**Kick-off: automatic laser welding workstation for the hire fleet**

A machine rental firm wants an automatic laser welding workstation to hire to makers of taps, pipes and kettles. Units change site every few weeks. They are knocked about, run by newly trained staff, and come back covered in spatter and grinding dust. We plan 150 a year.

**Work**
- Continuous laser power of 1,500 W.
- The weld point covers 500 x 300 mm in plan and 300 mm in height. Rapid moves run at 250 mm/s level and 125 mm/s vertically.
- It returns to a taught point within 0.1 mm.
- It carries 15 kg of welding equipment on its vertical motion.
- It turns work of up to 10 kg without limit at 60 rev/min, held with 400 N.
- First job: a stainless mixer body, 50 mm square and 164 mm long, with a 14 mm hole in each end. A 40 mm square port block stands on one side, its centre 24 mm from one end and its face 50 mm from the body's axis. The long corner seams are welded.

**Site**
- Dry indoor workshop with a level floor and no bolting down.
- One 230 V, 32 A single-phase outlet, from which the workstation may draw 5 kW. Cooling equipment may use a second, ordinary outlet.
- Compressed air and argon arrive in 6 mm tube.
- Everything fits in 2.5 x 1.6 m of floor, with anything that opens fully open.
- At most 400 kg without cooling equipment, and two people can roll it.

**People**
- Operators load standing, with the whole part between 950 and 1,450 mm above the floor.
- A stop or power cut must not let anything drop or release the part.
- It can be padlocked off between hires.
- Depot staff reach the electrics without dismantling the working area.

**Cost**
Build cost is at most €22,000, with laser and cooling. Processes and suppliers are open.

## Design

**What the brief fixes**

The hardest load is 15 kg (147 N) hanging in front of its guides. The hardest handling case is a 400 kg machine that is rolled often. The part needs both ends held, its corners turned to the beam, and free access from the front.

**1. Move the head and keep the work still**

A table moving under a fixed head would sweep 1,300 mm if it kept an 800 mm clamping field and travelled 500 mm. It would also carry the fixture. A bridge over the table would be stiffer, but it would need guides at both ends of the table and a beam that clears the fixture, which stands 705 mm high. I choose a stage at the rear: X on the table, Y on X, and a column with Z on Y. The front stays open.

The price is overhang. The beam is 470 mm in front of the Y carriage, so the payload gives 147 N x 0.47 m = 69 N m. Over blocks 60 mm apart that is 1.15 kN per pair, or 0.58 kN per block, before the column's own weight. A 15 mm profile rail block is rated for several kilonewtons.

**2. One linear module in two lengths**

All three axes share an extruded 6063 trough 140 mm wide, two 15 mm rails, a 16 mm ball screw and a 400 W servo. X is 660 mm long for 500 mm of travel; Y and Z are 460 mm for 300 mm. The saddle has a tunnel that passes over the screw's bearing block. Without it each module would be 60 mm longer.

At 150 machines a year the trough uses 150 x 1.51 m = 226 m of one section. That justifies a die, where milling from solid would cut most of the metal away. Sharing the module serves the cost aim.

| Axis | Needed | Available |
|---|---|---|
| X, lead 10 | about 45 kg x 2.5 m/s² = 113 N, plus friction | 2π x 1.27 / 0.010 x 0.9 ≈ 720 N |
| Y, lead 10 | less moving mass than X | 720 N |
| Z, lead 5 | 147 N of payload, plus its carriage | 1,440 N |
| Rotary | 10 kg disc of 200 mm, to speed in 0.3 s: 1 N m | 1.27 x 10 x 1.5 x 0.9 = 17 N m |

At 1,500 rev/min the screws give 250 and 125 mm/s. A belt on Z would leave the brake holding the payload through the belt. The screw needs only 147 x 0.005 / 2π = 0.12 N m to hold it, against a 1.3 N m spring brake.

**3. Column, arm and tilt**

Two 16 mm aluminium cheeks, 90 mm deep at the foot, carry a 12 mm spine. The payload puts 69,000 / 43,200 = 1.6 MPa in them at the foot, and less than 10 MPa even where they narrow to 42 mm, so stiffness sets their size. The arm is a 16 mm web, 114 mm high at its root, with ribs against side sway.

The head tilts 45° each way by hand, on a 10 mm pin with two M6 screws in curved slots. A motor would add a drive and cables for a setting that changes only between jobs, so the cost aim rules it out. At 35° the focus runs from x = -382 to 118 mm and takes in the fixture's axis at -225 mm.

**4. Turn the part upright**

On a level spindle, 10 kg with its centre 100 mm off the axis would need 9.8 N m just to hold. Upright, it needs none, and the operator sets the part down on a stem.

The spindle is C45 steel in two 30 x 55 x 17 taper roller bearings. A 10:1 reducer and a 40:60 toothed belt let the motor stand behind it. A block fills the belt loop to keep fingers from the nips. A 130 mm cap overhangs the 110 mm housing against spatter. A fork with 0.1 mm of play grips the port block and turns the part. Four M6 screws release the nest, stem and fork together for another job.

**5. Clamp from above**

A 32 mm cylinder at 5 bar gives 804 mm² x 0.5 MPa = 402 N, but seal friction may take a tenth and leave 362 N. It therefore closes at about 5.6 bar, for 804 x 0.56 x 0.9 = 405 N; the closing regulator is turned up until a force gauge under the pad reads 400 N. Its pad turns on two ball bearings. It opens at 1 bar with about 70 N, because the gap under the cylinder is open to fingers. A closed-centre valve shuts both lines when current fails.

The cylinder hangs 140 mm in front of the upright's middle, so the upright bends under 56 N m. In steel, 130 x 20 mm, the pad shifts sideways by about 0.1 mm; in aluminium it would shift three times as far. The pad is therefore dialled in under pressure, and the deck is pinned afterwards.

**6. Cabinet and table**

The frame is welded tube with 2 and 3 mm sheet. Its toes put the front feet at y = 45 mm, ahead of the fixture's axis at 120 mm. Four casters share 325 kg, or 81 kg each if evenly loaded. If the floor lifts one of them, a diagonal pair can take up to 163 kg each, 13 kg more than a 150 kg caster may carry. They are therefore rated at 200 kg, which a pair under the full 400 kg reaches with nothing to spare, even if evenly loaded; the centre of gravity has to be worked out with the guard. They keep to 75 mm wheels, because larger ones would strike the feet as they swivel. The feet wind up clear of the floor for rolling.

The table is 15 mm aluminium on nine pads skimmed to one plane. It weighs about 42 kg. The same plate in steel would weigh about 121 kg and take the machine to about 405 kg.

The laser source and PC stand inside, and the electrics hang behind the right side panel. The cooler's case is 810 mm high and the bay only 491 mm, so it stands alongside.

**7. Beam, cables and hoses**

A fibre source needs no mirrors along the moving axes. Three cable chains carry the moving leads and hoses, but they bend at radii of about 59 to 87 mm. The fibre must stay at 110 mm or more, so it hangs in a free span from a post, through a ring on the column, to the head.

**8. Stopping**

Both stop buttons and the key switch open a safety relay. It drops two contactors in series, disables the drives and opens the laser interlock. Reset starts nothing. The main switch takes a padlock.

**Bought parts**

Laser source, welding head, chiller, servos and drives, rails, screws, reducer, cylinder, PC, screens, casters and feet.

**Making**

- Frame: sawn tube, laser-cut and bent sheet, welded and powder-coated as one. Pads and threads are masked.
- Doors and side panels: 1.5 mm sheet bent to pans; no press tools at this volume.
- Module bases and covers: extruded, sawn and machined. Rail seats and bearing bed are cut in one set-up.
- Saddles, column, arm and fixture plates: milled 6061. Screws enter from open faces.
- Spindle, housings, caps and clamp pad: turned.
- Upright: milled S235, zinc-plated.

**Assembly and service**

1. Weld and coat the frame; fit feet and casters.
2. Fit source, PC and the wired back panel.
3. Hang the doors; fit drawer and table.
4. Build X, then Y, column and Z. Centre each end plate on its screw, then pin it.
5. Fit chains, arm and head.
6. Build the fixture on its dowels; press the clamp shut with 400 N from a workshop air line, dial it in and pin it.
7. Fit posts, screens, panels, fibre and hoses; connect the chiller; set the clamp's closing regulator to 400 N by force gauge.

The side panels lift off after two quarter-turn locks. A rear hatch opens to the backs of the source and PC.

**Check against the brief**

Laser safety is missed: the model below still lacks the laser guard and the clamp's door interlock, and both must be in place before release.

| Target | Verdict |
|---|---|
| 1,500 W continuous | Met by the source's rating |
| 500 x 300 x 300 mm | Met with the table clear; the fixture's own room is barred while it is mounted |
| 250 and 125 mm/s | Met by calculation |
| Return within 0.1 mm | To be tested, with a new homing after each loading; the overhang is the risk |
| 15 kg carried | Met by calculation for guides, screw and column; tilt clamp and focus slide to be tested |
| 10 kg at 60 rev/min | Met by calculation; motor at 900 rev/min |
| 400 N hold | Not shown: 804 x 0.56 x 0.9 = 405 N, with a tenth lost to seal friction, takes 5.6 bar after the regulator, also while the cross jet blows. The brief names no air pressure, so the rental firm has to state it; to be tested with the force gauge |
| Mixer body's corner seams | Reach met; weld quality to be tested |
| 230 V, 32 A, 5 kW | 32 A met: about 22 A in welding, and about 30 A with all four drives at full power. 5 kW not shown yet: welding takes nearly all of it, and the drives at full power with the laser on would bring it to 4,200 + 260 + 4 x 2.3 x 230 = 6,576 W. While the laser is on, the controller therefore bars rapid moves, so that the drives stay under 2 A together: 4,200 for the laser + 260 for PC, screens and supplies + 2 x 230 for the drives = 4,920 W, to be tested, because the 80 W to spare rest on an estimated drive current; if it draws more, the drives' torque limits must come down. The chiller has its own lead |
| Air and argon in 6 mm tube | Met by 6 mm push-in unions, one for argon and two for air; a single air tube needs a tee, which isn't in the model yet |
| Floor 2.5 x 1.6 m | Open until the guard is drawn; about 2.12 x 1.45 m without it |
| 400 kg | Not shown with the guard; estimated at 325 kg without it, to be weighed |
| Two people roll it, no bolting | To be tested |
| Loading height | Met, the mixer body stands from 1,110 to 1,274 mm |
| Nothing drops or lets go | Z brake and valve provide it; to be tested |
| Padlock, access to electrics | Met |
| Dust and spatter | Covers and caps fitted; to be tested in hire. The cabinet's fans and vents lack filters, which must be added to keep metal dust off the electrics |
| Frequent moves and knocks | Not shown: X and Y have no brakes, so both carriages need transport locks, still to be drawn; then a rolling and knock test |
| Newly trained staff | Loading, stopping and restarting to be tried with them |
| €22,000 | Not costed; parts, labour and the guard have to be priced before release. The shared module, hand tilt and untooled sheet work serve it |

**Weak spots, of which I accept all but the first three**

- The beam is not enclosed. The machine may run only inside a guarded, interlocked laser area, which the brief's workshops don't promise. It must bring its own laser guard to IEC 60825-4, with door switches that open the safety relay; size, weight and cost have to be worked out within the floor limit and the 400 - 325 = 75 kg left. Opening a door also cuts the drives' power, so the axes must be homed again after each loading.
- Closing the clamp takes two buttons, but they are only about 230 mm apart, one of them stands loose on the table, and both act through the PC. This is not a certified two-hand control. The guard's door switches must also cut the current to the closing valve, so that the clamp shuts only behind closed doors, with its buttons outside.
- Only software keeps the stage out of the fixture. This stays open: the head needs a collision switch that opens the safety relay.
- The lowest focus is 140 mm above the table, so flat work needs risers.
- Changing the tilt means teaching the points again.

design.py (build123d, millimetres) builds the pieces and their assembly, and ends with product, the parts list, where each made piece names the folder of its shop programs. Its other words: bodies: what moves as one, the first standing still; joins: how the copies of a body hold; joints: a tree, each at 0 in the pose drawn; loops: pins that close a linkage; couples: gears, screws, belts and cables; cables: drawn only; order: each copy with the way it comes from, and how far; show: about six seconds of the product at work; beside: lies by the product; yearly: how many are made in a year; spec: the ratings, loads, sizes and flows of such a product; drives: what moves each axis; tools: tool points with their payload; tolerances: datums, sizes and fits that matter, by piece. Part 1 of 5:

FILE: design.py
"""Platform fibre laser welder: three ball screw axes, a tilting head and an upright rotary fixture on a cabinet."""

import math
from collections import defaultdict

from build123d import *


# Cabinet: x from its middle, y from the apron's front, z from the floor
WIDTH, DEPTH, TABLE = 1100, 960, 800
HALF = WIDTH / 2
UNDERSIDE = 140
SHEET, SKIN = 2, 1.5  # frame sheet; doors and panels
LEG_W, LEG_D, LEG_WALL = 125, 75, 3
LEG_X, INSIDE = HALF - LEG_W / 2, HALF - LEG_W
TOE, TOE_T, TOE_KNEE, TOE_TOP = 80, 3, 240, 330
BAY_FRONT, BAY_REAR = TOE + LEG_D, DEPTH - LEG_D
BAY_MID = (BAY_FRONT + BAY_REAR) / 2
TUBE, TUBE_WALL = 40, 2.5
SOLE_T = 16
FLOOR = UNDERSIDE + TUBE
FLOOR_TOP = FLOOR + SHEET
DECK = 673
DECK_TOP = DECK + SHEET
APRON_R = 30
BEAM_W, BEAM_H, BEAM_X = 50, 100, 450
BEAM_TOP = DECK_TOP + BEAM_H
PAD_T, TABLE_T = 10, 15
PAD_ROWS = (55, 500, 900)
PAD_RELIEF = 12  # a hole in the tube under each pad, where drill and tap run out
BEARER_X = (-390, 100)
GRID_X, GRID_Y = range(-400, 401, 50), range(50, 351, 50)  # M6 clamping grid
STAGE_PORT, DESK_PORT, FIXTURE_PORT, PORT_D = (-45, 790), (260, 830), (-385, 400), 60  # cable ports in the table, none over the electrical bay
APRON_LANE = 512  # leads to the apron's switches pass the deck on this line
BUTTON_PORT, CORD_PORT = (APRON_LANE, 680), (APRON_LANE, 845)
LANE_D = (6, 6, 6, 4, 6, 6, 6, 5, 3, 4, 5, 5)  # the leads in the cable chains, in two layers
STAGE_LEADS = [(4 if k < 6 else -4, 8 * (k % 6 - 2.5), d) for k, d in enumerate(LANE_D)] + [(16, 0, 6), (16, -8, 5), (16, 10, 4)]  # x, y and diameter of each lead in its port
DESK_LEADS = [(-20, 0, 4), (-12, 8, 5), (-5, 15, 5), (2, 1, 4), (9, 8, 4), (-4, -12, 5), (4, -12, 5)]
FIXTURE_LEADS = [(0, 0, 6), (8, 0, 5), (0, -10, 3), (-10, 0, 3)]
FOOT_Y = (45, 925)
CASTER_X, CASTER_ROOM, CASTER_PITCH = 470, 110, 52  # CASTER_ROOM: from the foot, so that the wheel swivels past it when it is wound up
CASTER_Y = (FOOT_Y[0] + CASTER_ROOM, FOOT_Y[1] - CASTER_ROOM)
DOOR_Y, DOOR_Z, DOOR_H, PAN = 107, 183, 484, 20
DOOR_GAP, DOOR_EDGE = 1.5, 420
PIVOT_X, PIVOT_Y, PIN_D = 410, DOOR_Y + 11, 5.5
DOOR_SWING = 91.8
WINDOW_X, WINDOW_Z, WINDOW_W, WINDOW_H, PANE_T = 165, 425, 165, 325, 3
LATCH_X, LATCH_Z, LATCH_PITCH = 38, 430, 72
CATCH_X, CATCH_Z, SIDE_CATCH_Z, CATCH_PITCH = 60, 199, 656, 24
BOLT_X, BOLT_Z, BOLT_D, BOLT_THROW, BOLT_PITCH = -16, 630, 6, 10, 36
VENT_Z, VENT_W, VENT_H, VENT_PITCH = (224, 266), 4, 32, 10
DOOR_VENTS = (*range(45, 286, VENT_PITCH), *range(303, 344, VENT_PITCH), 361, 371)
SIDE_W = BAY_REAR - BAY_FRONT - 6
LOCK_Y, LOCK_Z, LOCK_D, LOCK_FLATS = 245, 631, 19, 16
DRAWER_W, DRAWER_H, DRAWER_Z, DRAWER_TRAVEL = 724, 64, 731, 200
TRAY_W, TRAY_L, TRAY_Z, SLIDE_Z, SLIDE_Y, SLIDE_T = 680, 308, 702, 718, 160, 10
SLIDE_FIXED, SLIDE_MOVING = 120, 80  # screws from the slide's middle
PULL_PITCH = 112
KEYBOARD_Y, KEYBOARD_D = 100, 135
RECESS_Y, RECESS_Z, RECESS_W, RECESS_H, RECESS_D = 175, 734, 226, 86, 24
BUTTON_Y, KEY_Y, KNOB_Y, SOCKET = (112, 162, 206, 250), 385, 462, (570, 702)
BUTTON_HOLE = 22.5  # IEC 60947-5-1
SWITCH_W, CORD_D = 48, 13  # main switch; cable of 3 x 4 mm2
REAR_W, REAR_Z, REAR_SCREW_Z = 1010, (150, 670), (200, 410, 620)
HATCH_AT, HATCH_W, HATCH_H, HATCH_LAP = (20, 410), 480, 400, 20  # the opening in the rear panel
FANS, FAN_PITCH, HOSE_PORT, MAINS_PORT = ((355, 570), (355, 430)), 105, (-330, 460), (395, 235)
VALVE_X, VALVE_Z, VALVE_PITCH, VALVE_PORT, VALVE_COIL, VALVE_H = (-395, -362, -285), 330, 38, 18, 45, 46  # argon, cross jet and clamp
CLAMP_UNIONS, SUPPLY_UNIONS, UNION_OUT, UNION_IN = [(-290, 620), (-260, 620)], [(x, 215) for x in VALVE_X], 9, 17
PLUG_AT = (230, 1070, 33)  # on the floor
RIVET_NUT_D, SHEET_NUT_HOLE = 7, 5.4
EARTH_D, DOOR_EARTH, SIDE_EARTH, REAR_EARTH, HATCH_EARTH, TABLE_EARTH = 5, (380, 300), (0, 330), (310, 300), (20, 330), (150, 830)  # earth studs
FRAME_EARTHS = {"back panel": (425, 480), "left door": (-380, 190), "right door": (380, 190), "left side": (-460, BAY_MID), "right side": (460, BAY_MID),
                "rear panel": (310, 890), "rear hatch": (20, 870)}
EARTH_SLACK = 220  # each half of the loop in the earth wire of a panel that lifts off
EARTH_BOW = 70  # the slack in a door's earth wire lies toward the cabinet's middle
SHELF_X, SHELF_Y, SHELF_W, SHELF_L, SHELF_TOP = -145, 210, 540, 480, 390
RACK_W, RACK_H, RACK_PITCH, RACK_ROWS, RACK_NUT_HOLE = 482.6, 133, 465, (38, 95), 6.4  # IEC 60297, 19 inch, 3 U
PC_AT, PC_PITCH = (225, 400), 380

# Back panel, about its middle: u to the rear, v up
BACK_X, BACK_Z, BACK_W, BACK_H = 342, 420, 690, 440
BACK_SCREW_U, BACK_SCREW_V = 330, 195
TOP_ROW, LOW_ROW, DUCT_V, DUCT_PITCH, DUCT_SLOTS = 125, -90, (10, -190), 500, 20
DRIVE_U, DRIVE_PITCH = (100, 160, 220, 280), 160
SUPPLY_U, SUPPLY_PITCH, SMALL_SUPPLY_U, SMALL_SUPPLY_PITCH = -80, 230, -260, 114
TERMINAL_U, BREAKER_U, BRANCH_U, CONTACTOR_U, RELAY_U, FUSE_U = -40, 33, (60, 78, 96), (145, 190), 236, 285
DIN_U, DIN_PITCH, BUSBAR_OUT = 110, 400, 30
BOARD_U, BOARD_W, BOARD_H, BOARD_T, BOARD_INSET, STANDOFF = -210, 200, 110, 1.6, 5, 10
BOARD_ROW, BOARD_INPUTS, BOARD_OUTPUTS, BOARD_LOOP, BOARD_INLET = 47, range(-74, 77, 30), range(-80, 41, 30), 60, 80  # plugs, from the board's middle
BOARD_HEADER, BOARD_SINKS, BOARD_DRIVES = -90, (-44, -19.5), (24.5, -19.5)

# Linear module: x along it from the idle end, z up from its underside
MODULE_W, MODULE_H, END_T = 140, 76, 12
LONG, SHORT = 660, 460
SADDLE_L, END_ROOM = 120, 80  # END_ROOM: from the module's end to the carriage's middle at full travel
WALL_T, WALL_H, BED_T = 5, 52, 11
SCREW_Z = 33
RAIL_Y, RAIL_Z, RAIL_W, RAIL_H, RAIL_PITCH = 47, 16, 15, 12.5, 60  # EG15
BLOCK_X, BLOCK_TOP, BLOCK_PITCH = 30, RAIL_Z + 24, 26
TUNNEL_W, TUNNEL_TOP, WEB_TOP, EAR_W, BLOCK_SEAT = 57, 54, 62, 16, 57
EAR_X, EAR_Y, SIDE_HOLES = 52, 62.5, ((4, 69), (30, 69))
COVER_SEAT, COVER_FLAT, COVER_SCREW_Y = 71, 35, 28
NUT_X, NUT_D, NUT_PCD, BRACKET_L = -44, 28, 38, 30  # SFS16 nut
FIXED_END, FIXED_L, RETAINER_T = 59, 21, 5  # bearing block's face from the motor end
FIXED_SCREW_Y, CLAMP_GAP, DOWEL_Y, DOWEL_D, DOWEL_L, DOWEL_OUT, EAR_DOWEL_X = 21, 0.2, 11, 6, 12, 3.5, -7
SET_PIN_D, SET_PIN_L = 5, 20
CAP_D, CAP_L, CAP_SPIGOT, CAP_PCD = 52, 20, 32, 41
FLOAT_SEAT, FLOAT_DEPTH = 26.02, 10.5  # the 6000 bearing slides in its cap, 1.5 clear of the floor
MOTOR_W, MOTOR_PILOT, MOTOR_PCD, MOTOR_SHAFT, MOTOR_FLANGE_T = 60, 50, 70, 14, 7  # 60 frame servo
STATOR_L, BRAKE_L, ENCODER_L, POWER_SOCKET, ENCODER_SOCKET = 68, 28, 30, 50, 16
BUFFER_AT, BUFFER_H, RAIL_SHORT = (42, 48), 3, 14
MOUNT_Y, MOUNT_SEAT, MOUNT_ROWS = 19, 4.8, {LONG: (50, 300, 550), SHORT: (50, 210, 290, 350)}
VANE_X, SENSOR_Z, SENSOR_PITCH, TRIP = (30, 44), 29, 10, 2  # a limit switch trips TRIP past the range, and the buffer meets 3 further on

# Stage
X_END, X_Y = 370, 660
COLUMN_X = 100
ADAPTER_T, PLATE_T = 10, 12
Y_END, Y_BASE, COLUMN_Y = 410, TABLE + MODULE_H + ADAPTER_T, 630
COLUMN_Z = Y_BASE + MODULE_H
CHEEK_X, CHEEK_T, CHEEK_W, CHEEK_TOP_W, CHEEK_H, CHEEK_KNEE = 60, 16, 90, 42, 600, 210
CHEEK_FOOT_SCREWS, CHEEK_BACK_SCREWS = (-30, 8, 32), (235, 400, 565)
Z_END, Z_BASE, ARM_Z = 1175, COLUMN_Y - CHEEK_W / 2 - PLATE_T, 1325
SPINE_H = 395
ARM_Y = Z_BASE - MODULE_H - PLATE_T
ARM_L, WEB_T, WEB_ROOT, WEB_TIP, RIB_L, RIB_W = 210, 16, 114, 78, 180, 56
WEB_ROOT_SCREWS, WEB_TIP_SCREWS, RIB_SCREWS = (-42, 0, 42), (-25, 25), (24, 46)
TILT, TILT_RANGE, TILT_D, TILT_SLOT_R, TILT_PIN = 35, 45, 88, 32, 10
BEAM_Y = 160  # the Y stroke keeps the beam over the table, from y = 20 to 320
HEAD_W, HEAD_D, HEAD_L, HEAD_PLATE_T, FOCUS = 58, 62, 190, 10, 300
FOCUS_SLIDE_T, FOCUS_SLIDE_L, FOCUS_TRAVEL = 50, 120, 15
CAMERA_X = -58
LAMP_Y = 330
GAS_LEAN, GAS_D, GAS_GAP, GAS_TRAVEL, GAS_TUBE_L, GAS_FITTING_L, COLLET_H = 9, 6, 15, 135, 195, 20, 12  # the argon tube slides out beside the beam, to GAS_GAP from the focus
GAS_TIP, GAS_BEND, GAS_BEND_R = 7, 16, 12  # its tip is bent to point at the focus
GAS_SHANK = GAS_TUBE_L - GAS_TIP
JET_INLET = (58, 8, -127)
FIBRE_D, RING_AT, RING_YAW, RING_H, RING_L, RING_PITCH = 10, (68, 740, 1415), -25, 9, 30, 22  # the fibre's guide behind the column

# Cable chains: links on the fixed run, in the bend and on the moving run
LINK_PITCH, LINK_W, LINK_H, LINK_BEND = 45, 50, 28, (-4, 50)
X_LINKS, Y_LINKS, Z_LINKS = (3, 5, 4), (2, 6, 2), (1, 4, 3)
X_CHAIN_AT, CHAIN_X, Y_CHAIN_Y, Z_CHAIN_Y, Z_CHAIN_Z = (-160, 790), -2, 610, 506, 1490
END_SCREW_X, END_SCREW_Y, CHAIN_TRAY_T, ANGLE_T = 25, 10, 5, 4

# Rotary fixture: about the spindle's axis, z from the table
FIXTURE = (-225, 120)
BASE_W, BASE_T, BOX_W, BOX_FRONT, BOX_REAR = 280, 10, 180, -85, 225
BOX_LOW, BOX_HIGH, BOX_STEP = 95, 184, 87
SIDE_X = (BOX_W - PLATE_T) / 2
SIDE_FOOT_SCREWS, LOW_DECK_SCREWS, HIGH_DECK_SCREWS = (-65, 70, 205), (-68, 68), (105, 205)
SIDE_FOOT_DOWELS, LOW_DECK_DOWEL, HIGH_DECK_PIN = (-40, 180), 0, 155
HOUSING_Z, HOUSING_D, HOUSING_H, HOUSING_FLANGE, HOUSING_PCD, HOUSING_SPIGOT = BOX_LOW + PLATE_T, 110, 106, 140, 124, 80
TAPER_BORE, TAPER_D, TAPER_W = 30, 55, 17  # 32006
SPINDLE_Z = HOUSING_Z + HOUSING_H
SPATTER_D, SPATTER_H, NEST_W, NEST_H, NEST_PCD = 130, 28, 56, 34, 46
NEST_Z = SPINDLE_Z + 2 + SPATTER_H
WORK_Z, WORK_W, WORK_H, WORK_R, WORK_BORE, BOSS_W, BOSS_Z = 310, 50, 164, 3, 14, 40, 24
BELT_Z, BELT_W, BELT_CENTRES, BELT_PITCH, SMALL_TEETH, LARGE_TEETH = 34, 25, 184.3, 5, 40, 60  # 620-5M-25
REDUCER_Z, REDUCER_L, REDUCER_RATIO, SPACER_H = 72, 78, 10, 52
DOG_Z, HOME_X, HOME_T, SEAL_T = 72, -28, 3, 0.3
KEY_W, KEY_L, KEY_Z, KEY_FLOOR, HUB_D = 6, 25, 68, 6.5, 46  # DIN 6885 on a shaft of 20
DOG_L, HOME_GAP, HOME_L = 12, 1, 22  # the set screw that marks home, and its switch
DOG_R = KEY_FLOOR + KEY_W + DOG_L
HOME_NOSE = HOME_T - HOME_X - DOG_R - HOME_GAP
GUARD_Y, GUARD_H, GUARD_SUNK, GUARD_GAP, PULLEY_GAP = (35, 156), 47, 11, 3, 5
INDEX_Y, INDEX_D, INDEX_L, INDEX_IN = 18, 8, 45, 13  # the pin that clocks the work's rest
REST_T, REST_W, FORK_Y, FORK_W, FORK_H, FORK_PLAY = 8, 24, (-48, -36), 52, 14, 0.1
UPRIGHT_Y, UPRIGHT_W, UPRIGHT_T, UPRIGHT_Z, UPRIGHT_TOP = 130, 130, 20, BOX_HIGH + PLATE_T, 705
CYLINDER_Z, CYLINDER_W, CYLINDER_D, CYLINDER_H, STROKE = 600, 76, 44, 75, 50
PAD_Z, PAD_HOUSING_D, PAD_HOUSING_H, PAD_FLANGE, PAD_PCD, PAD_PILOT, PAD_STEM = WORK_Z + WORK_H, 72, 61, 90, 81, 30, 30.5

# Posts, screens, button boxes and chiller
SCREEN_POST, FIBRE_POST, POST_D, POST_WALL, POST_PCD = (518, 905), (-505, 922), 25, 3, 45
SCREEN_POST_H, FIBRE_POST_H, HOLDER_SLOPE, ARM_STUB = 465, 878, 25, 28
SCREEN_X, SCREEN_Z, SMALL_SCREEN_Z, SCREEN_PLATE_T = 698, 1235, 1546, 5
VESA, SMALL_VESA = 100, 75
STOP_BOX, START_BOX, BUTTON_BOX_H = (297, 135), (409, 165), 72
CHILLER_AT, CHILLER_W, CHILLER_D, CHILLER_H, CHILLER_LIFT = (-925, 110), 520, 560, 810, 60

LEAD_IN = 0.3
PITCH = {3: 0.5, 4: 0.7, 5: 0.8, 6: 1, 8: 1.25, 16: 2}
CLEAR = {3: 3.4, 4: 4.5, 5: 5.5, 6: 6.6, 8: 9}
HEAD_ROOM = {4: 7.5, 5: 9.5, 6: 11, 8: 14}
TAP_DRILL = {3: 2.5, 4: 3.3, 5: 4.2, 6: 5, 8: 6.8, 16: 14}

STEEL, STRONG_STEEL, SHEET_STEEL, ALU, PROFILE = "mild steel S235", "structural steel S355", "steel DC01", "aluminium 6061-T6", "aluminium 6063-T6"
DARK, LIGHT, WHITE, BLACK, SILVER, ZINC = "#3b3b3e paint", "#d4d5da paint", "#ececee paint", "black anodised", "aluminium", "zinc steel"
CUT = Mode.SUBTRACT


# Patterns and features. A way is "+X" ... "-Z"; a spot gives the two other coordinates, in the order x, y, z.

WAYS = {sign + name: Vector(*(s * (k == i) for k in range(3))) for i, name in enumerate("XYZ") for sign, s in (("+", 1), ("-", -1))}
CENTRE = [(0, 0)]


def back(way):
    return {"+": "-", "-": "+"}[way[0]] + way[1]


def both(size, about=0):
    return (about - size, about + size)


def grid(us, vs):
    return [(u, v) for u in us for v in vs]


def square(pitch, u=0, v=0):
    return grid(both(pitch / 2, u), both(pitch / 2, v))


def circle(pcd, count, start=45, u=0, v=0):
    turns = [math.radians(start + 360 * k / count) for k in range(count)]
    return [(u + pcd / 2 * math.cos(t), v + pcd / 2 * math.sin(t)) for t in turns]


def point(way, level, spot):
    k = "XYZ".index(way[1])
    return Vector(*spot[:k], level, *spot[k:])


def plane(way, level):
    return {"X": Plane.YZ.offset(level), "Y": Plane.XZ.offset(-level), "Z": Plane.XY.offset(level)}[way[1]]


def block(xs, ys, zs, mode=Mode.ADD):
    with Locations((sum(xs) / 2, sum(ys) / 2, sum(zs) / 2)):
        Box(abs(xs[1] - xs[0]), abs(ys[1] - ys[0]), abs(zs[1] - zs[0]), mode=mode)


def patterned(sketch, way, spots, length, mode):
    feature = extrude(sketch, length, dir=WAYS[way], mode=Mode.PRIVATE)
    with Locations(*[point(way, 0, spot) for spot in spots]):
        add(feature, mode=mode)


def rod(way, level, spots, d, length, mode=Mode.ADD):
    with BuildSketch(plane(way, level)) as sketch:
        Circle(d / 2)
    patterned(sketch.sketch, way, spots, length, mode)


def slab(way, level, spots, w, h, length, r=0, mode=Mode.ADD):
    with BuildSketch(plane(way, level)) as sketch:
        RectangleRounded(w, h, r) if r else Rectangle(w, h)
    patterned(sketch.sketch, way, spots, length, mode)


def hexagon(level, across, length, mode=Mode.ADD):
    with BuildSketch(Plane.XY.offset(level)) as sketch:
        RegularPolygon(across / 2, 6, major_radius=False)
    extrude(sketch.sketch, length, mode=mode)


def prism(way, level, outline, length, mode=Mode.ADD):
    """An outline of corners (u, v) or (u, v, radius), extruded."""
    with BuildSketch(plane(way, level)) as sketch:
        Polygon(*[corner[:2] for corner in outline], align=None)
        for u, v, radius in (corner for corner in outline if len(corner) == 3):
            fillet(sketch.vertices().sort_by_distance((u, v, 0))[0], radius)
    extrude(sketch.sketch, length, dir=WAYS[way], mode=mode)


def mirrored(half):
    return [*half, *[(-u, *rest) for u, *rest in reversed(half)]]


def folded(way, level, path, t, length, r=None):
    """A sheet whose outer face follows the path, with the metal on its left; r is the inside radius of the bends."""
    r = r or t
    runs = [(Vector(*b) - Vector(*a)).normalized() for a, b in zip(path, path[1:])]
    outer, inner = [], []
    for corner, before, after in zip(path, [runs[0], *runs], [*runs, runs[-1]]):
        mitre = Vector(*corner) + Vector(0, 0, 1).cross(before + after) * (t / (1 + before.dot(after)))
        turn = before.cross(after).Z
        radii = ((), ()) if abs(turn) < 1e-9 else ((r + t,), (r,)) if turn > 0 else ((r,), (r + t,))
        outer.append((*corner, *radii[0]))
        inner.append((mitre.X, mitre.Y, *radii[1]))
    prism(way, level, outer + inner[::-1], length)


def pan(xs, zs, depth, t):
    """A sheet on y = 0 with four flanges toward +y and relieved corners."""
    (x0, x1), (z0, z1), relief = sorted(xs), zs, 2 * t + 0.5
    folded("+Z", z0 + relief, [(x0, depth), (x0, 0), (x1, 0), (x1, depth)], t, z1 - z0 - 2 * relief)
    folded("+X", x0 + relief, [(depth, z1), (0, z1), (0, z0), (depth, z0)], t, x1 - x0 - 2 * relief)


def tube(way, w, h, wall, length):
    slab(way, 0, CENTRE, w, h, length, wall + 1)
    slab(way, 0, CENTRE, w - 2 * wall, h - 2 * wall, length, 1, CUT)


def drill(way, level, spots, d, depth, blind=False):
    rod(way, level, spots, d, depth, CUT)
    if blind:
        with Locations(*[Plane(point(way, level, s) + WAYS[way] * depth, z_dir=WAYS[way]) for s in spots]):
            Cone(d / 2, 0, 0.3 * d, align=(Align.CENTER, Align.CENTER, Align.MIN), mode=CUT)


def bore(way, level, spots, d, depth, both_ends=True):
    """A seat with a lead-in."""
    rod(way, level, spots, d, depth, CUT)
    ends = [(0, 1), (depth, -1)][:1 + both_ends]
    with Locations(*[Plane(point(way, level, s) + WAYS[way] * at, z_dir=WAYS[way] * inward) for s in spots for at, inward in ends]):
        Cone(d / 2 + LEAD_IN, d / 2 - LEAD_IN, 2 * LEAD_IN, align=(Align.CENTER, Align.CENTER, Align.MIN), mode=CUT)


def tap(way, level, spots, size, depth, blind=False, run_out=3):
    rod(way, level, spots, size, depth, CUT)
    if blind:
        drill(way, level, spots, TAP_DRILL[size], depth + run_out * PITCH[size], blind=True)


def dowel_seat(way, level, spots):
    drill(way, level, spots, DOWEL_D + 0.05, DOWEL_OUT + 1, blind=True)


def dowel_hole(way, level, spots):
    drill(way, level, spots, DOWEL_D, DOWEL_L - DOWEL_OUT + 1, blind=True)


def counterbore(way, level, spots, size, sunk, depth):
    drill(way, level, spots, CLEAR[size], depth)
    drill(way, level, spots, HEAD_ROOM[size], sunk)


def contour(profile):
    """The (r, z) corners of a turned profile of (diameter, z) or (diameter, z, chamfer)."""
    corners, out = [Vector(p[0] / 2, p[1]) for p in profile], []
    for k, (p, corner) in enumerate(zip(profile, corners)):
        neighbours = (corners[k - 1], corners[(k + 1) % len(corners)])
        out += [corner + (n - corner).normalized() * p[2] for n in neighbours] if len(p) == 3 else [corner]
    return [(v.X, v.Y) for v in out]


def turned(profile, mode=Mode.ADD):
    with BuildSketch(Plane.XZ) as sketch:
        Polygon(*contour(profile), align=None)
    revolve(sketch.sketch, Axis.Z, mode=mode)


def ring(inner, d, z0, z1):
    turned([(inner, z0), (d, z0), (d, z1), (inner, z1)])


def threads(way, level, spots, d, length, pitch=None, male=False):
    mouths = [point(way, level, s) for s in spots]
    return [{"male": male, "d": d, "pitch": pitch or PITCH[d], "from": list(m), "to": list(m + WAYS[way] * length)} for m in mouths]


# The list of pieces: each function below is entered in it as made or bought.

PIECES = {}


def made(name, material, finish, **more):
    def enter(make):
        PIECES[name] = {"folder": make.__name__.removeprefix("make_"), "material": material, "finish": finish, **more}
        return make
    return enter


def bought(name, sold_as, material, finish, grams, **more):
    def enter(make):
        PIECES[name] = {"bought": sold_as, "material": material, "finish": finish, "grams": grams, **more}
        return make
    return enter


def standard(name, size, **more):
    def enter(make):
        PIECES[name] = {"bought": size, **more}
        return make
    return enter


# Hole patterns that two pieces share
PAD_SPOTS = grid((-BEAM_X, 0, BEAM_X), PAD_ROWS)
PORTS = (STAGE_PORT, DESK_PORT, FIXTURE_PORT)
GRID_SPOTS = [spot for spot in grid(GRID_X, GRID_Y) if all(math.dist(spot, pad) > 20 for pad in PAD_SPOTS)]
CATCH_SPOTS = [(x, CATCH_Z) for catch in both(CATCH_X) for x in both(CATCH_PITCH / 2, catch)]
PANE_SPOTS = grid(both(WINDOW_W / 2 + 9), both(WINDOW_H / 2 - 20))
BOLT_SPOTS = grid([PIVOT_Y], both(BOLT_PITCH / 2, BOLT_Z))
RACK_SPOTS = grid(both(RACK_PITCH / 2), RACK_ROWS)
PC_SPOTS = grid([PC_AT[0]], both(PC_PITCH / 2, PC_AT[1]))
BACK_SPOTS = grid(both(BACK_SCREW_U), both(BACK_SCREW_V))
BOARD_SPOTS = grid(both(BOARD_W / 2 - BOARD_INSET), both(BOARD_H / 2 - BOARD_INSET))
STANDOFF_SPOTS = [(BOARD_U + u, LOW_ROW + v) for u, v in BOARD_SPOTS]
DEVICE_SPOTS = [*grid(DRIVE_U, both(DRIVE_PITCH / 2, TOP_ROW)), *grid(both(DUCT_PITCH / 2), DUCT_V),
                *grid(both(SUPPLY_PITCH / 2, SUPPLY_U), [TOP_ROW]), *grid([SMALL_SUPPLY_U], both(SMALL_SUPPLY_PITCH / 2, TOP_ROW))]
DIN_SPOTS = grid((DIN_U, *both(DIN_PITCH / 2, DIN_U)), [LOW_ROW])
VALVE_SPOTS = grid(VALVE_X, both(VALVE_PITCH / 2, VALVE_Z))
HATCH_SPOTS = grid(both((HATCH_W + HATCH_LAP) / 2, HATCH_AT[0]), (HATCH_AT[1], *both(HATCH_H / 2 - HATCH_LAP, HATCH_AT[1])))
AXIS = [(0, SCREW_Z)]
END_SPOTS, END_PINS = [*grid(both(40), [8]), *grid(both(56), [10])], grid(both(48), [7])
EAR_SPOTS = grid(both(EAR_X), both(EAR_Y))
CROSS_EAR_SPOTS = grid(both(EAR_Y), both(EAR_X))
BLOCK_SPOTS = [s for at in grid(both(BLOCK_X), both(RAIL_Y)) for s in square(BLOCK_PITCH, *at)]
NUT_SPOTS = circle(NUT_PCD, 4, v=SCREW_Z)
BRACKET_SPOTS = grid(both(8, NUT_X + BRACKET_L / 2), both(21.5))
MOTOR_SPOTS = circle(MOTOR_PCD, 4, v=SCREW_Z)
CAP_SPOTS = circle(CAP_PCD, 3, 90, v=SCREW_Z)
Y_MOUNT_ROWS, Z_MOUNT_ROWS = MOUNT_ROWS[SHORT][1:3], MOUNT_ROWS[SHORT]
DOWEL_ROWS = {LONG: MOUNT_ROWS[LONG][::2], SHORT: Y_MOUNT_ROWS}
EAR_DOWELS, CROSS_EAR_DOWELS = grid([EAR_DOWEL_X], both(EAR_Y)), grid(both(EAR_Y), [EAR_DOWEL_X])
CHAIN_TRAY_SPOTS = grid((-110, -85), (10, 50))  # from the X carriage's middle
FIBRE_BRACKET_SPOTS = grid([0], (-32, -58))
SLIDE_BASE_SPOTS, SLIDE_TABLE_SPOTS, HEAD_SPOTS = grid(both(18), both(50)), grid(both(18), both(30)), grid(both(21), both(85))
BASE_SPOTS, GUARD_SPOTS = grid(both(125), (-20, 180)), grid([0], (65, 130))
SPACER_SPOTS = grid(both(55), both(24, BELT_CENTRES))
UPRIGHT_SPOTS = grid((-45, 0, 45), [UPRIGHT_Y + UPRIGHT_T / 2])
CLAMP_PLATE_SPOTS = grid(both(48), (585, 650))
CLAMP_ARM_SPOTS = grid(both(15), both(24, CYLINDER_Z + CYLINDER_H / 2))
CYLINDER_SPOTS = grid(both(20), both(24, CYLINDER_Z + CYLINDER_H / 2))
BASE_DOWELS, UPRIGHT_DOWELS = grid(both(125), [55]), grid(both(22.5), [UPRIGHT_Y + UPRIGHT_T / 2])
CLAMP_PLATE_DOWELS, CLAMP_ARM_DOWELS = grid(both(48), [618]), grid(both(15), [CYLINDER_Z + CYLINDER_H / 2])


def rail_rows(length):
    count = (length - 60) // RAIL_PITCH + 1
    return [length / 2 + RAIL_PITCH * (k - (count - 1) / 2) for k in range(count)]


def sensor_rows(length):
    """Near limit, home and far limit. X is homed first, at its idle end, away from the fixture; then Z and Y."""
    near = END_ROOM + VANE_X[0] - TRIP
    return (near, near + 30 if length == LONG else length - 135, length - END_ROOM + VANE_X[1] + TRIP)


def sensor_spots(length):
    return [(x, SENSOR_Z) for row in sensor_rows(length) for x in both(SENSOR_PITCH / 2, row)]


def fixed_spots(face, across):
    return grid([face - FIXED_L / 2], both(across))


def chain_span(links):
    """From the middle of a chain's fixed run to the middle of its moving run."""
    return LINK_PITCH / math.sin(math.pi / 2 / links[1])


CHAIN_LIFT = LINK_H / 2 + 1  # from the face that an end piece is screwed to, to the pins
Y_CHAIN_Z = Y_BASE + CHAIN_TRAY_T + CHAIN_LIFT
X_CHAIN_SEAT = TABLE + chain_span(X_LINKS)
Y_CHAIN_SEAT = Y_CHAIN_Z + chain_span(Y_LINKS) - CHAIN_LIFT
Z_CHAIN_SEAT = Z_CHAIN_Y + chain_span(Z_LINKS) + CHAIN_LIFT
X_CHAIN_END = X_CHAIN_AT[0] + (X_LINKS[2] - X_LINKS[0]) * LINK_PITCH
Z_CHAIN_END = Z_CHAIN_Z - (Z_LINKS[2] - Z_LINKS[0]) * LINK_PITCH
CHEEK_FACE, CHEEK_Z = COLUMN_X - CHEEK_X - CHEEK_T / 2, COLUMN_Z + PLATE_T
ANGLE_RISE, ANGLE_PITCH = 26, 20  # screws of the chain angles


# Standard parts

def make_cap_screw(size, length):
    head = {3: 5.5, 4: 7, 5: 8.5, 6: 10, 8: 13}[size]
    with BuildPart() as p:
        turned([(0, -length), (size, -length, 0.1 * size), (size, 0), (head, 0), (head, size, 0.1 * size), (0, size)])
        hexagon(size, {3: 2.5, 4: 3, 5: 4, 6: 5, 8: 6}[size], -0.55 * size, CUT)
    return p.part


def make_button_screw(size, length):
    with BuildPart() as p:
        turned([(0, -length), (size, -length, 0.1 * size), (size, 0), (1.9 * size, 0), (1.9 * size, 0.1 * size), (1.5 * size, 0.35 * size), (0.8 * size, 0.55 * size), (0, 0.55 * size)])
        hexagon(0.55 * size, {3: 2, 4: 2.5, 5: 3}[size], -0.35 * size, CUT)
    return p.part


def make_dowel(d, length):
    with BuildPart() as p:
        turned([(0, 0), (d, 0, 0.5), (d, length, 0.5), (0, length)])
    return p.part


def make_ring(inner, d, width):
    with BuildPart() as p:
        ring(inner, d, 0, width)
    return p.part


def make_nut(size, across, height):
    with BuildPart() as p:
        hexagon(0, across, height)
        tap("+Z", 0, CENTRE, size, height)
    return p.part


def make_locking_nut(size, across, flats, height):
    with BuildPart() as p:
        hexagon(0, across, flats)
        turned([(0, flats), (across - 0.4, flats), (across - 0.4, height, 0.5), (0, height)])
        tap("+Z", 0, CENTRE, size, height)
    return p.part


def make_stud(size):
    with BuildPart() as p:
        turned([(0, 0), (size, 0), (size, 12, 0.5), (0, 12)])
    return p.part


@standard("Pane nut", "ISO10511 M4")
def make_pane_nut():
    return make_locking_nut(4, 7, 3.2, 5)


@standard("Foot nut", "ISO4035 M16")
def make_foot_nut():
    return make_nut(16, 24, 8)


@standard("Washer", "ISO7089 M6")
def make_washer():
    return make_ring(6.4, 12, 1.6)


@standard("Pane stud", "STUD M4x12", finish=LIGHT)
def make_pane_stud():
    return make_stud(4)


def make_clinch_nut(size, hole, d):
    with BuildPart() as p:
        turned([(size, -0.9), (hole, -0.9), (hole, 0), (d, 0), (d, 2), (size, 2)])
    return p.part


@standard("Rack nut", "CLINCH M5")
def make_rack_nut():
    return make_clinch_nut(5, RACK_NUT_HOLE, 8.7)


@standard("Sheet nut", "CLINCH M4")
def make_sheet_nut():
    return make_clinch_nut(4, SHEET_NUT_HOLE, 7.9)


@bought("Rivet nut", "rivet nut M5, small countersunk head", "steel", ZINC, 2, threads=threads("-Z", -4, CENTRE, 5, 8))
def make_rivet_nut():
    with BuildPart() as p:
        turned([(5, -12), (RIVET_NUT_D, -12, 0.3), (RIVET_NUT_D, -LEAD_IN), (RIVET_NUT_D + 2 * LEAD_IN, 0), (5.8, 0), (5.8, -4), (5, -4)])
    return p.part


@standard("Earth stud", "STUD M5x12", finish=LIGHT)
def make_earth_stud():
    return make_stud(EARTH_D)


@standard("Earth nut", "ISO7040 M5")
def make_earth_nut():
    return make_locking_nut(EARTH_D, 8, 4.7, 6.2)


LUG_L = 20


@bought("Earth lug", "toothed ring terminal M5", "copper", ZINC, 2)
def make_earth_lug():
    with BuildPart() as p:
        slab("+Z", 0, [(0, 3)], 10, 16, 1, 4)
        rod("-Y", LUG_L, [(0, 2.6)], 5, 11)
        drill("+Z", 0, CENTRE, EARTH_D + 0.3, 1)
    return p.part


@standard("Standoff", "STANDOFF M3x10")
def make_standoff():
    return make_ring(3, 4.2, STANDOFF)


# Welded frame

LEG_L = DECK - UNDERSIDE - SOLE_T
CROSS_L, SIDE_L, BEARER_L, BEAM_L = 2 * INSIDE, BAY_REAR - BAY_FRONT, DEPTH - DOOR_Y - 2 * TUBE, DEPTH - 20
SILL_Y = DOOR_Y + TUBE / 2
SIDE_PIN_X = HALF - (PIVOT_Y - DOOR_Y)
TOP_OUTLINE = mirrored([(HALF - SHEET, SHEET, APRON_R - SHEET), (HALF - SHEET, DEPTH - SHEET)])


@made("Front leg", STEEL, DARK)
def make_front_leg():
    with BuildPart() as p:
        tube("+Z", LEG_W, LEG_D, LEG_WALL, LEG_L)
    return p.part


@made("Rear leg", STEEL, DARK)
def make_rear_leg():
    with BuildPart() as p:
        tube("+Z", LEG_W, LEG_D, LEG_WALL, LEG_L)
        bore("-Y", LEG_D / 2, [(0, z - UNDERSIDE - SOLE_T) for z in REAR_SCREW_Z], RIVET_NUT_D, LEG_WALL, both_ends=False)
    return p.part


@made("Cross tube", STEEL, DARK)
def make_cross_tube():
    with BuildPart() as p:
        tube("+X", TUBE, TUBE, TUBE_WALL, CROSS_L)
        drill("-Z", TUBE / 2, [(INSIDE, 0)], PAD_RELIEF, TUBE_WALL)
    return p.part


@made("Door sill", STEEL, DARK)
def make_door_sill():
    with BuildPart() as p:
        tube("+X", TUBE, TUBE, TUBE_WALL, CROSS_L)
        drill("-Z", TUBE / 2, grid(both(PIVOT_X, INSIDE), [PIVOT_Y - SILL_Y]), 8.2, TUBE_WALL)
    return p.part


@made("Side sill", STEEL, DARK)
def make_side_sill():
    with BuildPart() as p:
        tube("+Y", TUBE, TUBE, TUBE_WALL, SIDE_L)
        drill("-Z", TUBE / 2, grid([SIDE_PIN_X - HALF + TUBE / 2], both(LOCK_Y, SIDE_L / 2)), 8.2, TUBE_WALL)
    return p.part


@made("Floor bearer", STEEL, DARK)
def make_floor_bearer():
    with BuildPart() as p:
        tube("+Y", TUBE, TUBE, TUBE_WALL, BEARER_L)
    return p.part


@made("Table beam", STEEL, DARK)
def make_table_beam():
    with BuildPart() as p:
        tube("+Y", BEAM_W, BEAM_H, LEG_WALL, BEAM_L)
        drill("-Z", BEAM_H / 2, [(0, y - (DEPTH - BEAM_L) / 2) for y in PAD_ROWS], PAD_RELIEF, LEG_WALL)
    return p.part


@made("Front sole", STEEL, DARK)
def make_front_sole():  # x from the leg's middle; the left one is turned over
    side, notch, end = LEG_W / 2, LEG_W / 2 - TUBE, CASTER_Y[0] + 40
    with BuildPart() as p:
        prism("+Z", 0, [(side - TOE_T, TOE_T), (side - TOE_T, TOE), (side, TOE), (side, BAY_FRONT), (notch, BAY_FRONT), (notch, end),
                        (-side, end, 5), (-side, TOE), (TOE_T - side, TOE), (TOE_T - side, TOE_T)], SOLE_T)
        tap("+Z", 0, [(0, FOOT_Y[0])], 16, SOLE_T)
        tap("+Z", 0, square(CASTER_PITCH, CASTER_X - LEG_X, CASTER_Y[0]), 6, SOLE_T)
    return p.part


@made("Rear sole", STEEL, DARK)
def make_rear_sole():  # y from the leg's front
    side, notch, end = LEG_W / 2, LEG_W / 2 - TUBE, CASTER_Y[1] - 40 - BAY_REAR
    with BuildPart() as p:
        prism("+Z", 0, [(notch, end), (notch, 0), (side, 0), (side, LEG_D, 4), (-side, LEG_D), (-side, end, 5)], SOLE_T)
        tap("+Z", 0, [(0, FOOT_Y[1] - BAY_REAR)], 16, SOLE_T)
        tap("+Z", 0, square(CASTER_PITCH, CASTER_X - LEG_X, CASTER_Y[1] - BAY_REAR), 6, SOLE_T)
    return p.part


@made("Toe cheek", STEEL, DARK)
def make_toe_cheek():
    with BuildPart() as p:
        prism("+X", -TOE_T / 2, [(0, 0), (TOE, 0), (TOE, TOE_TOP - UNDERSIDE), (0, TOE_KNEE - UNDERSIDE, 2 * TOE_T)], TOE_T)
    return p.part


@made("Toe nose", STEEL, DARK)
def make_toe_nose():
    rise = TOE_TOP - TOE_KNEE
    short = TOE_T * rise / math.hypot(TOE, rise)  # its inner edge meets the leg
    with BuildPart() as p:
        folded("+X", TOE_T - LEG_W / 2, [(TOE - short, TOE_TOP - UNDERSIDE - short * rise / TOE), (0, TOE_KNEE - UNDERSIDE), (0, 0)], TOE_T, LEG_W - 2 * TOE_T)
    return p.part


@made("Floor sheet", SHEET_STEEL, DARK)
def make_floor_sheet():
    lip, edge = DOOR_Y + PAN, HALF - PAN - 4
    with BuildPart() as p:
        folded("+X", 30 - INSIDE, [(lip, 26), (lip, 0), (BAY_FRONT + 2, 0)], SHEET, 2 * (INSIDE - 30))
        prism("+Z", 0, mirrored([(edge, BAY_FRONT + 2), (edge, BAY_REAR - 2), (INSIDE - 2, BAY_REAR - 2), (INSIDE - 2, DEPTH - 10)]), SHEET)
        drill("+Z", 0, PC_SPOTS, SHEET_NUT_HOLE, SHEET)
        drill("+Z", 0, FRAME_EARTHS.values(), EARTH_D, SHEET)
        drill("+Y", lip, [(x, z - FLOOR) for x, z in CATCH_SPOTS], CLEAR[4], SHEET)
    return p.part


@made("Deck sheet", SHEET_STEEL, DARK)
def make_deck_sheet():
    with BuildPart() as p:
        prism("+Z", 0, TOP_OUTLINE, SHEET)
        drill("+Z", 0, PORTS, PORT_D, SHEET)
        drill("+Z", 0, grid(both(PIVOT_X), [PIVOT_Y]), CLEAR[8], SHEET)
        drill("+Z", 0, [BUTTON_PORT, CORD_PORT], PORT_D, SHEET)
        drill("+Z", 0, [(BOLT_X, PIVOT_Y)], BOLT_D + 2, SHEET)
        for y, length in ((205, 86), (423, 146), (577, 66)):  # hand holes under the switches
            slab("+Z", 0, [(HALF - 40, y)], 56, length, SHEET, 10, CUT)
    return p.part


@made("Apron", SHEET_STEEL, DARK)
def make_apron():
    with BuildPart() as p:
        folded("+Z", 0, [(-HALF, DEPTH), (-HALF, 0), (HALF, 0), (HALF, DEPTH)], SHEET, TABLE - DECK - 1, APRON_R - SHEET)
        slab("+Y", 0, [(0, DRAWER_Z + 1 - DECK)], DRAWER_W + 5, DRAWER_H + 6, SHEET, 5, CUT)
        slab("-X", HALF, [(RECESS_Y, RECESS_Z - DECK)], RECESS_W, RECESS_H, SHEET, 3, CUT)
        drill("-X", HALF, [(KEY_Y, RECESS_Z - DECK), (KNOB_Y, RECESS_Z - DECK), (SOCKET[0], SOCKET[1] - DECK)], BUTTON_HOLE, SHEET)
    return p.part


@made("Rear apron", SHEET_STEEL, DARK)
def make_rear_apron():
    with BuildPart() as p:
        block(both(HALF - SHEET), (-SHEET, 0), (0, TABLE - DECK - 1))
    return p.part


@made("Button recess", SHEET_STEEL, DARK)
def make_button_recess():
    with BuildPart() as p:
        pan(both(RECESS_W / 2 + SHEET), both(RECESS_H / 2 + SHEET), RECESS_D, SHEET)
        drill("+Y", 0, [(RECESS_Y - y, 0) for y in BUTTON_Y], BUTTON_HOLE, SHEET)
    return p.part


@made("Tapped pad", STEEL, DARK)
def make_tapped_pad():  # carries a door's pivot screw
    with BuildPart() as p:
        slab("+Z", 0, CENTRE, 24, 28, PAD_T, 3)
        tap("+Z", 0, CENTRE, 8, PAD_T)
    return p.part


PAD_W, PAD_L = 25, 28


@made("Table pad", STEEL, DARK)
def make_table_pad():  # all nine are skimmed to one plane and tapped on the welded frame
    with BuildPart() as p:
        slab("+Z", 0, CENTRE, PAD_W, PAD_L, PAD_T)
        tap("-Z", PAD_T, CENTRE, 8, PAD_T)
    return p.part


HANGER_T, HANGER_H, HANGER_Y = 6, 35, (10, PAD_ROWS[1] + 15)
POST_BAR_W, POST_BAR_L = 30, DECK - FLOOR_TOP


@made("Slide hanger", STEEL, DARK)
def make_slide_hanger():
    with BuildPart() as p:
        block(both(HANGER_T / 2), HANGER_Y, both(HANGER_H / 2))
        tap("+X", -HANGER_T / 2, grid(both(SLIDE_FIXED, SLIDE_Y), [SLIDE_Z - BEAM_TOP + TUBE + HANGER_H / 2]), 4, HANGER_T)
    return p.part


@made("Panel post", STEEL, DARK)
def make_panel_post():
    with BuildPart() as p:
        block(both(HANGER_T / 2), both(POST_BAR_W / 2), (0, POST_BAR_L))
        tap("+X", -HANGER_T / 2, grid([0], both(BACK_SCREW_V, BACK_Z - FLOOR_TOP)), 5, HANGER_T)
    return p.part


@made("Lock keeper", STEEL, DARK)
def make_lock_keeper():  # the middle one on each side carries the panel's catch
    with BuildPart() as p:
        folded("+Y", -20, [(0, -26), (0, 0), (-24, 0)], TOE_T, 40)
        drill("-X", 0, grid(both(CATCH_PITCH / 2), [SIDE_CATCH_Z - DECK]), CLEAR[4], TOE_T)
    return p.part


SILL_PIN = [(0, -6), (8, -6, 0.5), (8, 0), (12, 0), (12, DOOR_Z - FLOOR), (PIN_D, DOOR_Z - FLOOR), (PIN_D, 7.5, 1), (0, 7.5)]


@made("Sill pin", STEEL, "steel")
def make_sill_pin():  # carries a door or locates a side panel
    with BuildPart() as p:
        turned(SILL_PIN)
    return p.part


@made("Laser shelf", SHEET_STEEL, DARK)
def make_laser_shelf():  # z from its top, y from the rack face
    high, tab = SHELF_TOP - FLOOR_TOP, 36
    with BuildPart() as p:
        folded("+Y", 8, [(SHELF_W / 2, -high), (SHELF_W / 2, 0), (-SHELF_W / 2, 0), (-SHELF_W / 2, -high)], SHEET, SHELF_L - 8)
        for x in both(RACK_PITCH / 2 + 8):
            folded("+X", x - tab / 2, [(0, 110), (0, -SHEET), (10, -SHEET)], SHEET, tab)
        drill("+Y", 0, RACK_SPOTS, RACK_NUT_HOLE, SHEET)
    return p.part


# Table, doors, panels and drawer

@made("Table plate", ALU, SILVER)
def make_table_plate():
    with BuildPart() as p:
        prism("-Z", 0, mirrored([(HALF - 3, 3, APRON_R - 3), (HALF - 3, DEPTH - 3, 3)]), TABLE_T)
        counterbore("-Z", 0, PAD_SPOTS, 8, 8.2, TABLE_T)
        tap("-Z", 0, grid([X_END - x for x in MOUNT_ROWS[LONG]], both(MOUNT_Y, X_Y)), 6, TABLE_T)
        tap("-Z", 0, circle(POST_PCD, 4, 45, *SCREEN_POST) + circle(POST_PCD, 4, 45, *FIBRE_POST), 5, TABLE_T)
        tap("-Z", 0, grid([X_CHAIN_AT[0] + END_SCREW_X], both(END_SCREW_Y, X_CHAIN_AT[1])), 4, TABLE_T)
        tap("-Z", 0, [TABLE_EARTH], EARTH_D, TABLE_T)
        drill("-Z", 0, grid(both(PIVOT_X), [PIVOT_Y]), CLEAR[8], TABLE_T)  # for the key of the doors' pivot screws
        bore("-Z", 0, PORTS, PORT_D, TABLE_T, both_ends=False)
        for seat, slot in ([(X_END - x, X_Y) for x in DOWEL_ROWS[LONG]], [(FIXTURE[0] + x, FIXTURE[1] + y) for x, y in BASE_DOWELS]):
            drill("-Z", 0, [seat], DOWEL_D + 0.05, DOWEL_OUT + 1)  # a hole and a slot take the dowels of the X module, and of the fixture
            with BuildSketch(), Locations(slot):
                SlotCenterToCenter(2, DOWEL_D + 0.05)
            extrude(amount=-DOWEL_OUT - 1, mode=CUT)
        tap("-Z", 0, GRID_SPOTS, 6, 10, blind=True, run_out=2)
    return p.part


def door(hand):
    """A door's pan with its window, vents and pivot holes; x from the cabinet's middle."""
    pan((hand * DOOR_GAP, hand * DOOR_EDGE), (0, DOOR_H), PAN, SKIN)
    slab("+Y", 0, [(hand * WINDOW_X, WINDOW_Z - DOOR_Z)], WINDOW_W, WINDOW_H, SKIN, 12, CUT)
    slab("+Y", 0, [(hand * x, VENT_Z[0] - DOOR_Z) for x in DOOR_VENTS], VENT_W, VENT_H, SKIN, mode=CUT)
    drill("+Y", 0, [(hand * WINDOW_X + x, WINDOW_Z - DOOR_Z + z) for x, z in PANE_SPOTS], 4, SKIN)
    drill("+Y", 0, [(hand * DOOR_EARTH[0], DOOR_EARTH[1] - DOOR_Z)], EARTH_D, SKIN)
    drill("+Z", 0, [(hand * PIVOT_X, PIVOT_Y - DOOR_Y)], PIN_D + 0.4, DOOR_H)


@made("Left door", SHEET_STEEL, LIGHT)
def make_left_door():
    with BuildPart() as p:
        door(-1)
        drill("-Z", DOOR_H, [(BOLT_X, PIVOT_Y - DOOR_Y)], BOLT_D + 1, SKIN)
        drill("-X", -DOOR_GAP, [(y - DOOR_Y, z - DOOR_Z) for y, z in BOLT_SPOTS], CLEAR[3], SKIN)
    return p.part


@made("Right door", SHEET_STEEL, LIGHT)
def make_right_door():
    with BuildPart() as p:
        door(1)
        slab("+Y", 0, [(LATCH_X, LATCH_Z - DOOR_Z)], 20.5, 56.5, SKIN, 1, CUT)
        drill("+Y", 0, grid([LATCH_X], both(LATCH_PITCH / 2, LATCH_Z - DOOR_Z)), CLEAR[3], SKIN)
    return p.part


@made("Door window", "acrylic", "#8a6530 plastic")
def make_door_window():
    with BuildPart() as p:
        slab("+Y", 0, CENTRE, WINDOW_W + 36, WINDOW_H + 24, PANE_T, 8)
        drill("+Y", 0, PANE_SPOTS, 5, PANE_T)
    return p.part


@made("Side panel", SHEET_STEEL, LIGHT)
def make_side_panel():
    with BuildPart() as p:
        pan(both(SIDE_W / 2), (0, DOOR_H), PAN, SKIN)
        with BuildSketch(Plane.XZ) as keyhole:
            Circle(LOCK_D / 2 + 0.2)
            Rectangle(LOCK_FLATS + 0.4, 2 * LOCK_D, mode=Mode.INTERSECT)
        patterned(keyhole.sketch, "+Y", grid(both(LOCK_Y), [LOCK_Z - DOOR_Z]), SKIN, CUT)
        drill("+Y", 0, [(SIDE_EARTH[0], SIDE_EARTH[1] - DOOR_Z)], EARTH_D, SKIN)
        drill("+Z", 0, grid(both(LOCK_Y), [PIVOT_Y - DOOR_Y]), PIN_D + 1, SKIN)
        slab("+Y", 0, grid(range(-285, 286, VENT_PITCH), [z - DOOR_Z for z in VENT_Z]), VENT_W - 1, VENT_H, SKIN, mode=CUT)
    return p.part

@made("Rear panel", SHEET_STEEL, LIGHT)
def make_rear_panel():  # stays on the frame, with the glands, unions, valves and fans
    with BuildPart() as p:
        slab("+Y", 0, [(0, sum(REAR_Z) / 2)], REAR_W, REAR_Z[1] - REAR_Z[0], SHEET, 5)
        drill("+Y", 0, grid(both(LEG_X), REAR_SCREW_Z), 6.5, SHEET)
        for x, z in FANS:
            slab("+Y", 0, grid([x], range(z - 40, z + 41, VENT_PITCH)), 90, 6, SHEET, mode=CUT)
            drill("+Y", 0, square(FAN_PITCH, x, z), CLEAR[4], SHEET)
        drill("+Y", 0, [HOSE_PORT], PORT_D, SHEET)
        drill("+Y", 0, [MAINS_PORT], 25.5, SHEET)
        drill("+Y", 0, CLAMP_UNIONS + SUPPLY_UNIONS, 14.5, SHEET)
        drill("+Y", 0, VALVE_SPOTS, CLEAR[4], SHEET)
        drill("+Y", 0, [REAR_EARTH], EARTH_D, SHEET)
        slab("+Y", 0, [HATCH_AT], HATCH_W, HATCH_H, SHEET, 10, CUT)
        drill("+Y", 0, HATCH_SPOTS, SHEET_NUT_HOLE, SHEET)
    return p.part


@made("Rear hatch", SHEET_STEEL, LIGHT)
def make_rear_hatch():  # opens the way to the sockets of the laser and the PC, and to the valves
    with BuildPart() as p:
        slab("+Y", 0, [HATCH_AT], HATCH_W + 2 * HATCH_LAP, HATCH_H + 2 * HATCH_LAP, SHEET, 5)
        drill("+Y", 0, HATCH_SPOTS, 5.5, SHEET)
        drill("+Y", 0, [HATCH_EARTH], EARTH_D, SHEET)
    return p.part


@made("Drawer tray", SHEET_STEEL, LIGHT)
def make_drawer_tray():
    side, high = TRAY_W / 2, 28
    with BuildPart() as p:
        folded("+Y", 0, [(-side, high), (-side, 0), (side, 0), (side, high)], SHEET, TRAY_L - 4.5)
        folded("+X", 4.5 - side, [(0, 0), (TRAY_L, 0), (TRAY_L, 16)], SHEET, TRAY_W - 9)
        drill("+X", -side, grid(both(SLIDE_MOVING, SLIDE_Y - SHEET), [SLIDE_Z - TRAY_Z]), CLEAR[4], TRAY_W)
    return p.part


@made("Keyboard stop", SHEET_STEEL, LIGHT)
def make_keyboard_stop():  # keeps the keyboard at the front of the tray
    with BuildPart() as p:
        folded("+X", -200, [(0, 12), (0, 0), (16, 0)], SHEET, 400)
    return p.part


@made("Drawer front", SHEET_STEEL, LIGHT)
def make_drawer_front():
    with BuildPart() as p:
        slab("+Y", 0, CENTRE, DRAWER_W, DRAWER_H, SHEET, 4)
        slab("+Y", 0, CENTRE, 100.5, 28.5, SHEET, 1, CUT)
        drill("+Y", 0, grid(both(PULL_PITCH / 2), [0]), CLEAR[3], SHEET)
    return p.part


@bought("Drawer pull", "flush pull 124 x 42", "ABS", "white plastic", 25, threads=threads("-Y", 0, grid(both(PULL_PITCH / 2), [0]), 3, 7))
def make_drawer_pull():
    with BuildPart() as p:
        slab("-Y", 0, CENTRE, 124, 42, 8, 4)
        slab("+Y", 0, CENTRE, 100, 28, 18, 2)
        slab("+Y", -8, CENTRE, 96, 24, 24, 2, CUT)
        tap("-Y", 0, grid(both(PULL_PITCH / 2), [0]), 3, 7)
    return p.part


@bought("Drawer slide outer", "ball drawer slide 27 x 300", "steel", ZINC, 130)
def make_drawer_slide_outer():
    with BuildPart() as p:
        block((1, SLIDE_T), both(150), both(13.5))
        block((0, SLIDE_T - SKIN), both(150), both(9), CUT)
        block((2.95, 5.05), both(150), both(11.05), CUT)
        drill("+X", 0, grid(both(SLIDE_FIXED), [0]), CLEAR[4], SLIDE_T)
    return p.part


@bought("Drawer slide inner", "ball drawer slide 27 x 300", "steel", ZINC, 90, threads=threads("+X", 0, grid(both(SLIDE_MOVING), [0]), 4, 6))
def make_drawer_slide_inner():
    with BuildPart() as p:
        block((0, 6), both(150), both(8.5))
        block((3, 5), both(150), both(11))
        tap("+X", 0, grid(both(SLIDE_MOVING), [0]), 4, 6)
        drill("+X", 0, grid(both(SLIDE_FIXED), [0]), 10, 6)
    return p.part


@bought("Keyboard", "wireless keyboard with touch pad", "ABS", "black plastic", 550)
def make_keyboard():
    with BuildPart() as p:
        slab("+Z", 0, CENTRE, 440, KEYBOARD_D, 14, 6)
        slab("+Z", 14, grid([-55], range(-44, 45, 22)), 300, 18, 5)
        slab("-Z", 14, [(160, 0)], 90, 90, 1, 4, CUT)
    return p.part


@bought("Door latch", "flush swing-handle latch 28 x 90", "zinc", "chrome", 90, threads=threads("-Y", 0, grid([0], both(LATCH_PITCH / 2)), 3, 5))
def make_door_latch():
    with BuildPart() as p:
        slab("-Y", 0, CENTRE, 28, 90, 6, 3)
        slab("+Y", 0, CENTRE, 20, 56, PAN, 2)
        slab("+Y", -6, [(0, 12)], 18, 36, 2, 2, CUT)
        tap("-Y", 0, grid([0], both(LATCH_PITCH / 2)), 3, 5)
        drill("+Y", -6, [(0, -18)], 10.1, PAN + 6)
    return p.part


@bought("Door latch cam", "flush swing-handle latch 28 x 90", "steel", "chrome", 20, threads=threads("-Y", PAN + 0.1, CENTRE, 4, 8))
def make_door_latch_cam():
    with BuildPart() as p:
        rod("-Y", -6.1, CENTRE, 16, 2)
        rod("+Y", -6.1, CENTRE, 10, PAN + 6.2)
        slab("+Y", -8.1, CENTRE, 2, 8, 5, mode=CUT)
        tap("-Y", PAN + 0.1, CENTRE, 4, 8)
    return p.part


def tongue(reach):
    slab("-Z", 0, [(0, reach / 2 - 4.5)], 18, reach + 9, 2, 6)
    drill("-Z", 0, CENTRE, CLEAR[4], 2)


@bought("Latch tongue", "cam lock tongue 50", "steel", ZINC, 15)
def make_latch_tongue():
    with BuildPart() as p:
        tongue(50)
    return p.part


SLIDE_BOLT, BOLT_FACE = "slide bolt 6 x 70 with spring detent", -DOOR_GAP - SKIN - BOLT_X


@bought("Door bolt case", SLIDE_BOLT, "zinc", ZINC, 60, threads=threads("-X", BOLT_FACE, grid([0], both(BOLT_PITCH / 2)), 3, 6))
def make_door_bolt_case():
    with BuildPart() as p:
        block((-6, BOLT_FACE), both(6), both(25))
        drill("+Z", -25, CENTRE, BOLT_D + 0.1, 50)
        block(both(2.1), (0, 6), (-BOLT_THROW - 2, 2), CUT)
        tap("-X", BOLT_FACE, grid([0], both(BOLT_PITCH / 2)), 3, 6)
    return p.part


@bought("Door bolt", SLIDE_BOLT, "steel", ZINC, 20)
def make_door_bolt():  # shoots into the deck and holds the left door, behind which the right one latches
    with BuildPart() as p:
        turned([(0, -21), (BOLT_D, -21), (BOLT_D, 49, 1.5), (0, 49)])
        rod("+Y", 0, CENTRE, 4, 12)
        rod("+Y", 12, CENTRE, 10, 6)
    return p.part


@bought("Pivot screw", "dog point set screw ISO 4028 M8x25, thread lock", "steel", ZINC, 7, threads=threads("+Z", 4.5, CENTRE, 8, 20.5, male=True))
def make_pivot_screw():  # a door's upper pivot
    with BuildPart() as p:
        turned([(0, 0), (PIN_D, 0, 0.5), (PIN_D, 4.5), (8, 4.5), (8, 25), (0, 25)])
        hexagon(25, 4, -4, CUT)
    return p.part


CATCH_THREADS = threads("-Y", 0, grid(both(CATCH_PITCH / 2), [0]), 4, 10)


@bought("Door catch", "magnetic catch 40 N", "ABS", "white plastic", 20, threads=CATCH_THREADS)
@bought("Panel catch", "magnetic catch 15 N", "ABS", "white plastic", 15, threads=CATCH_THREADS)
def make_catch():  # holds an unlatched door shut, or an unlocked side panel upright
    with BuildPart() as p:
        slab("-Y", 0, CENTRE, 42, 14, PAN - SKIN, 2)
        tap("-Y", 0, grid(both(CATCH_PITCH / 2), [0]), 4, 10)
    return p.part
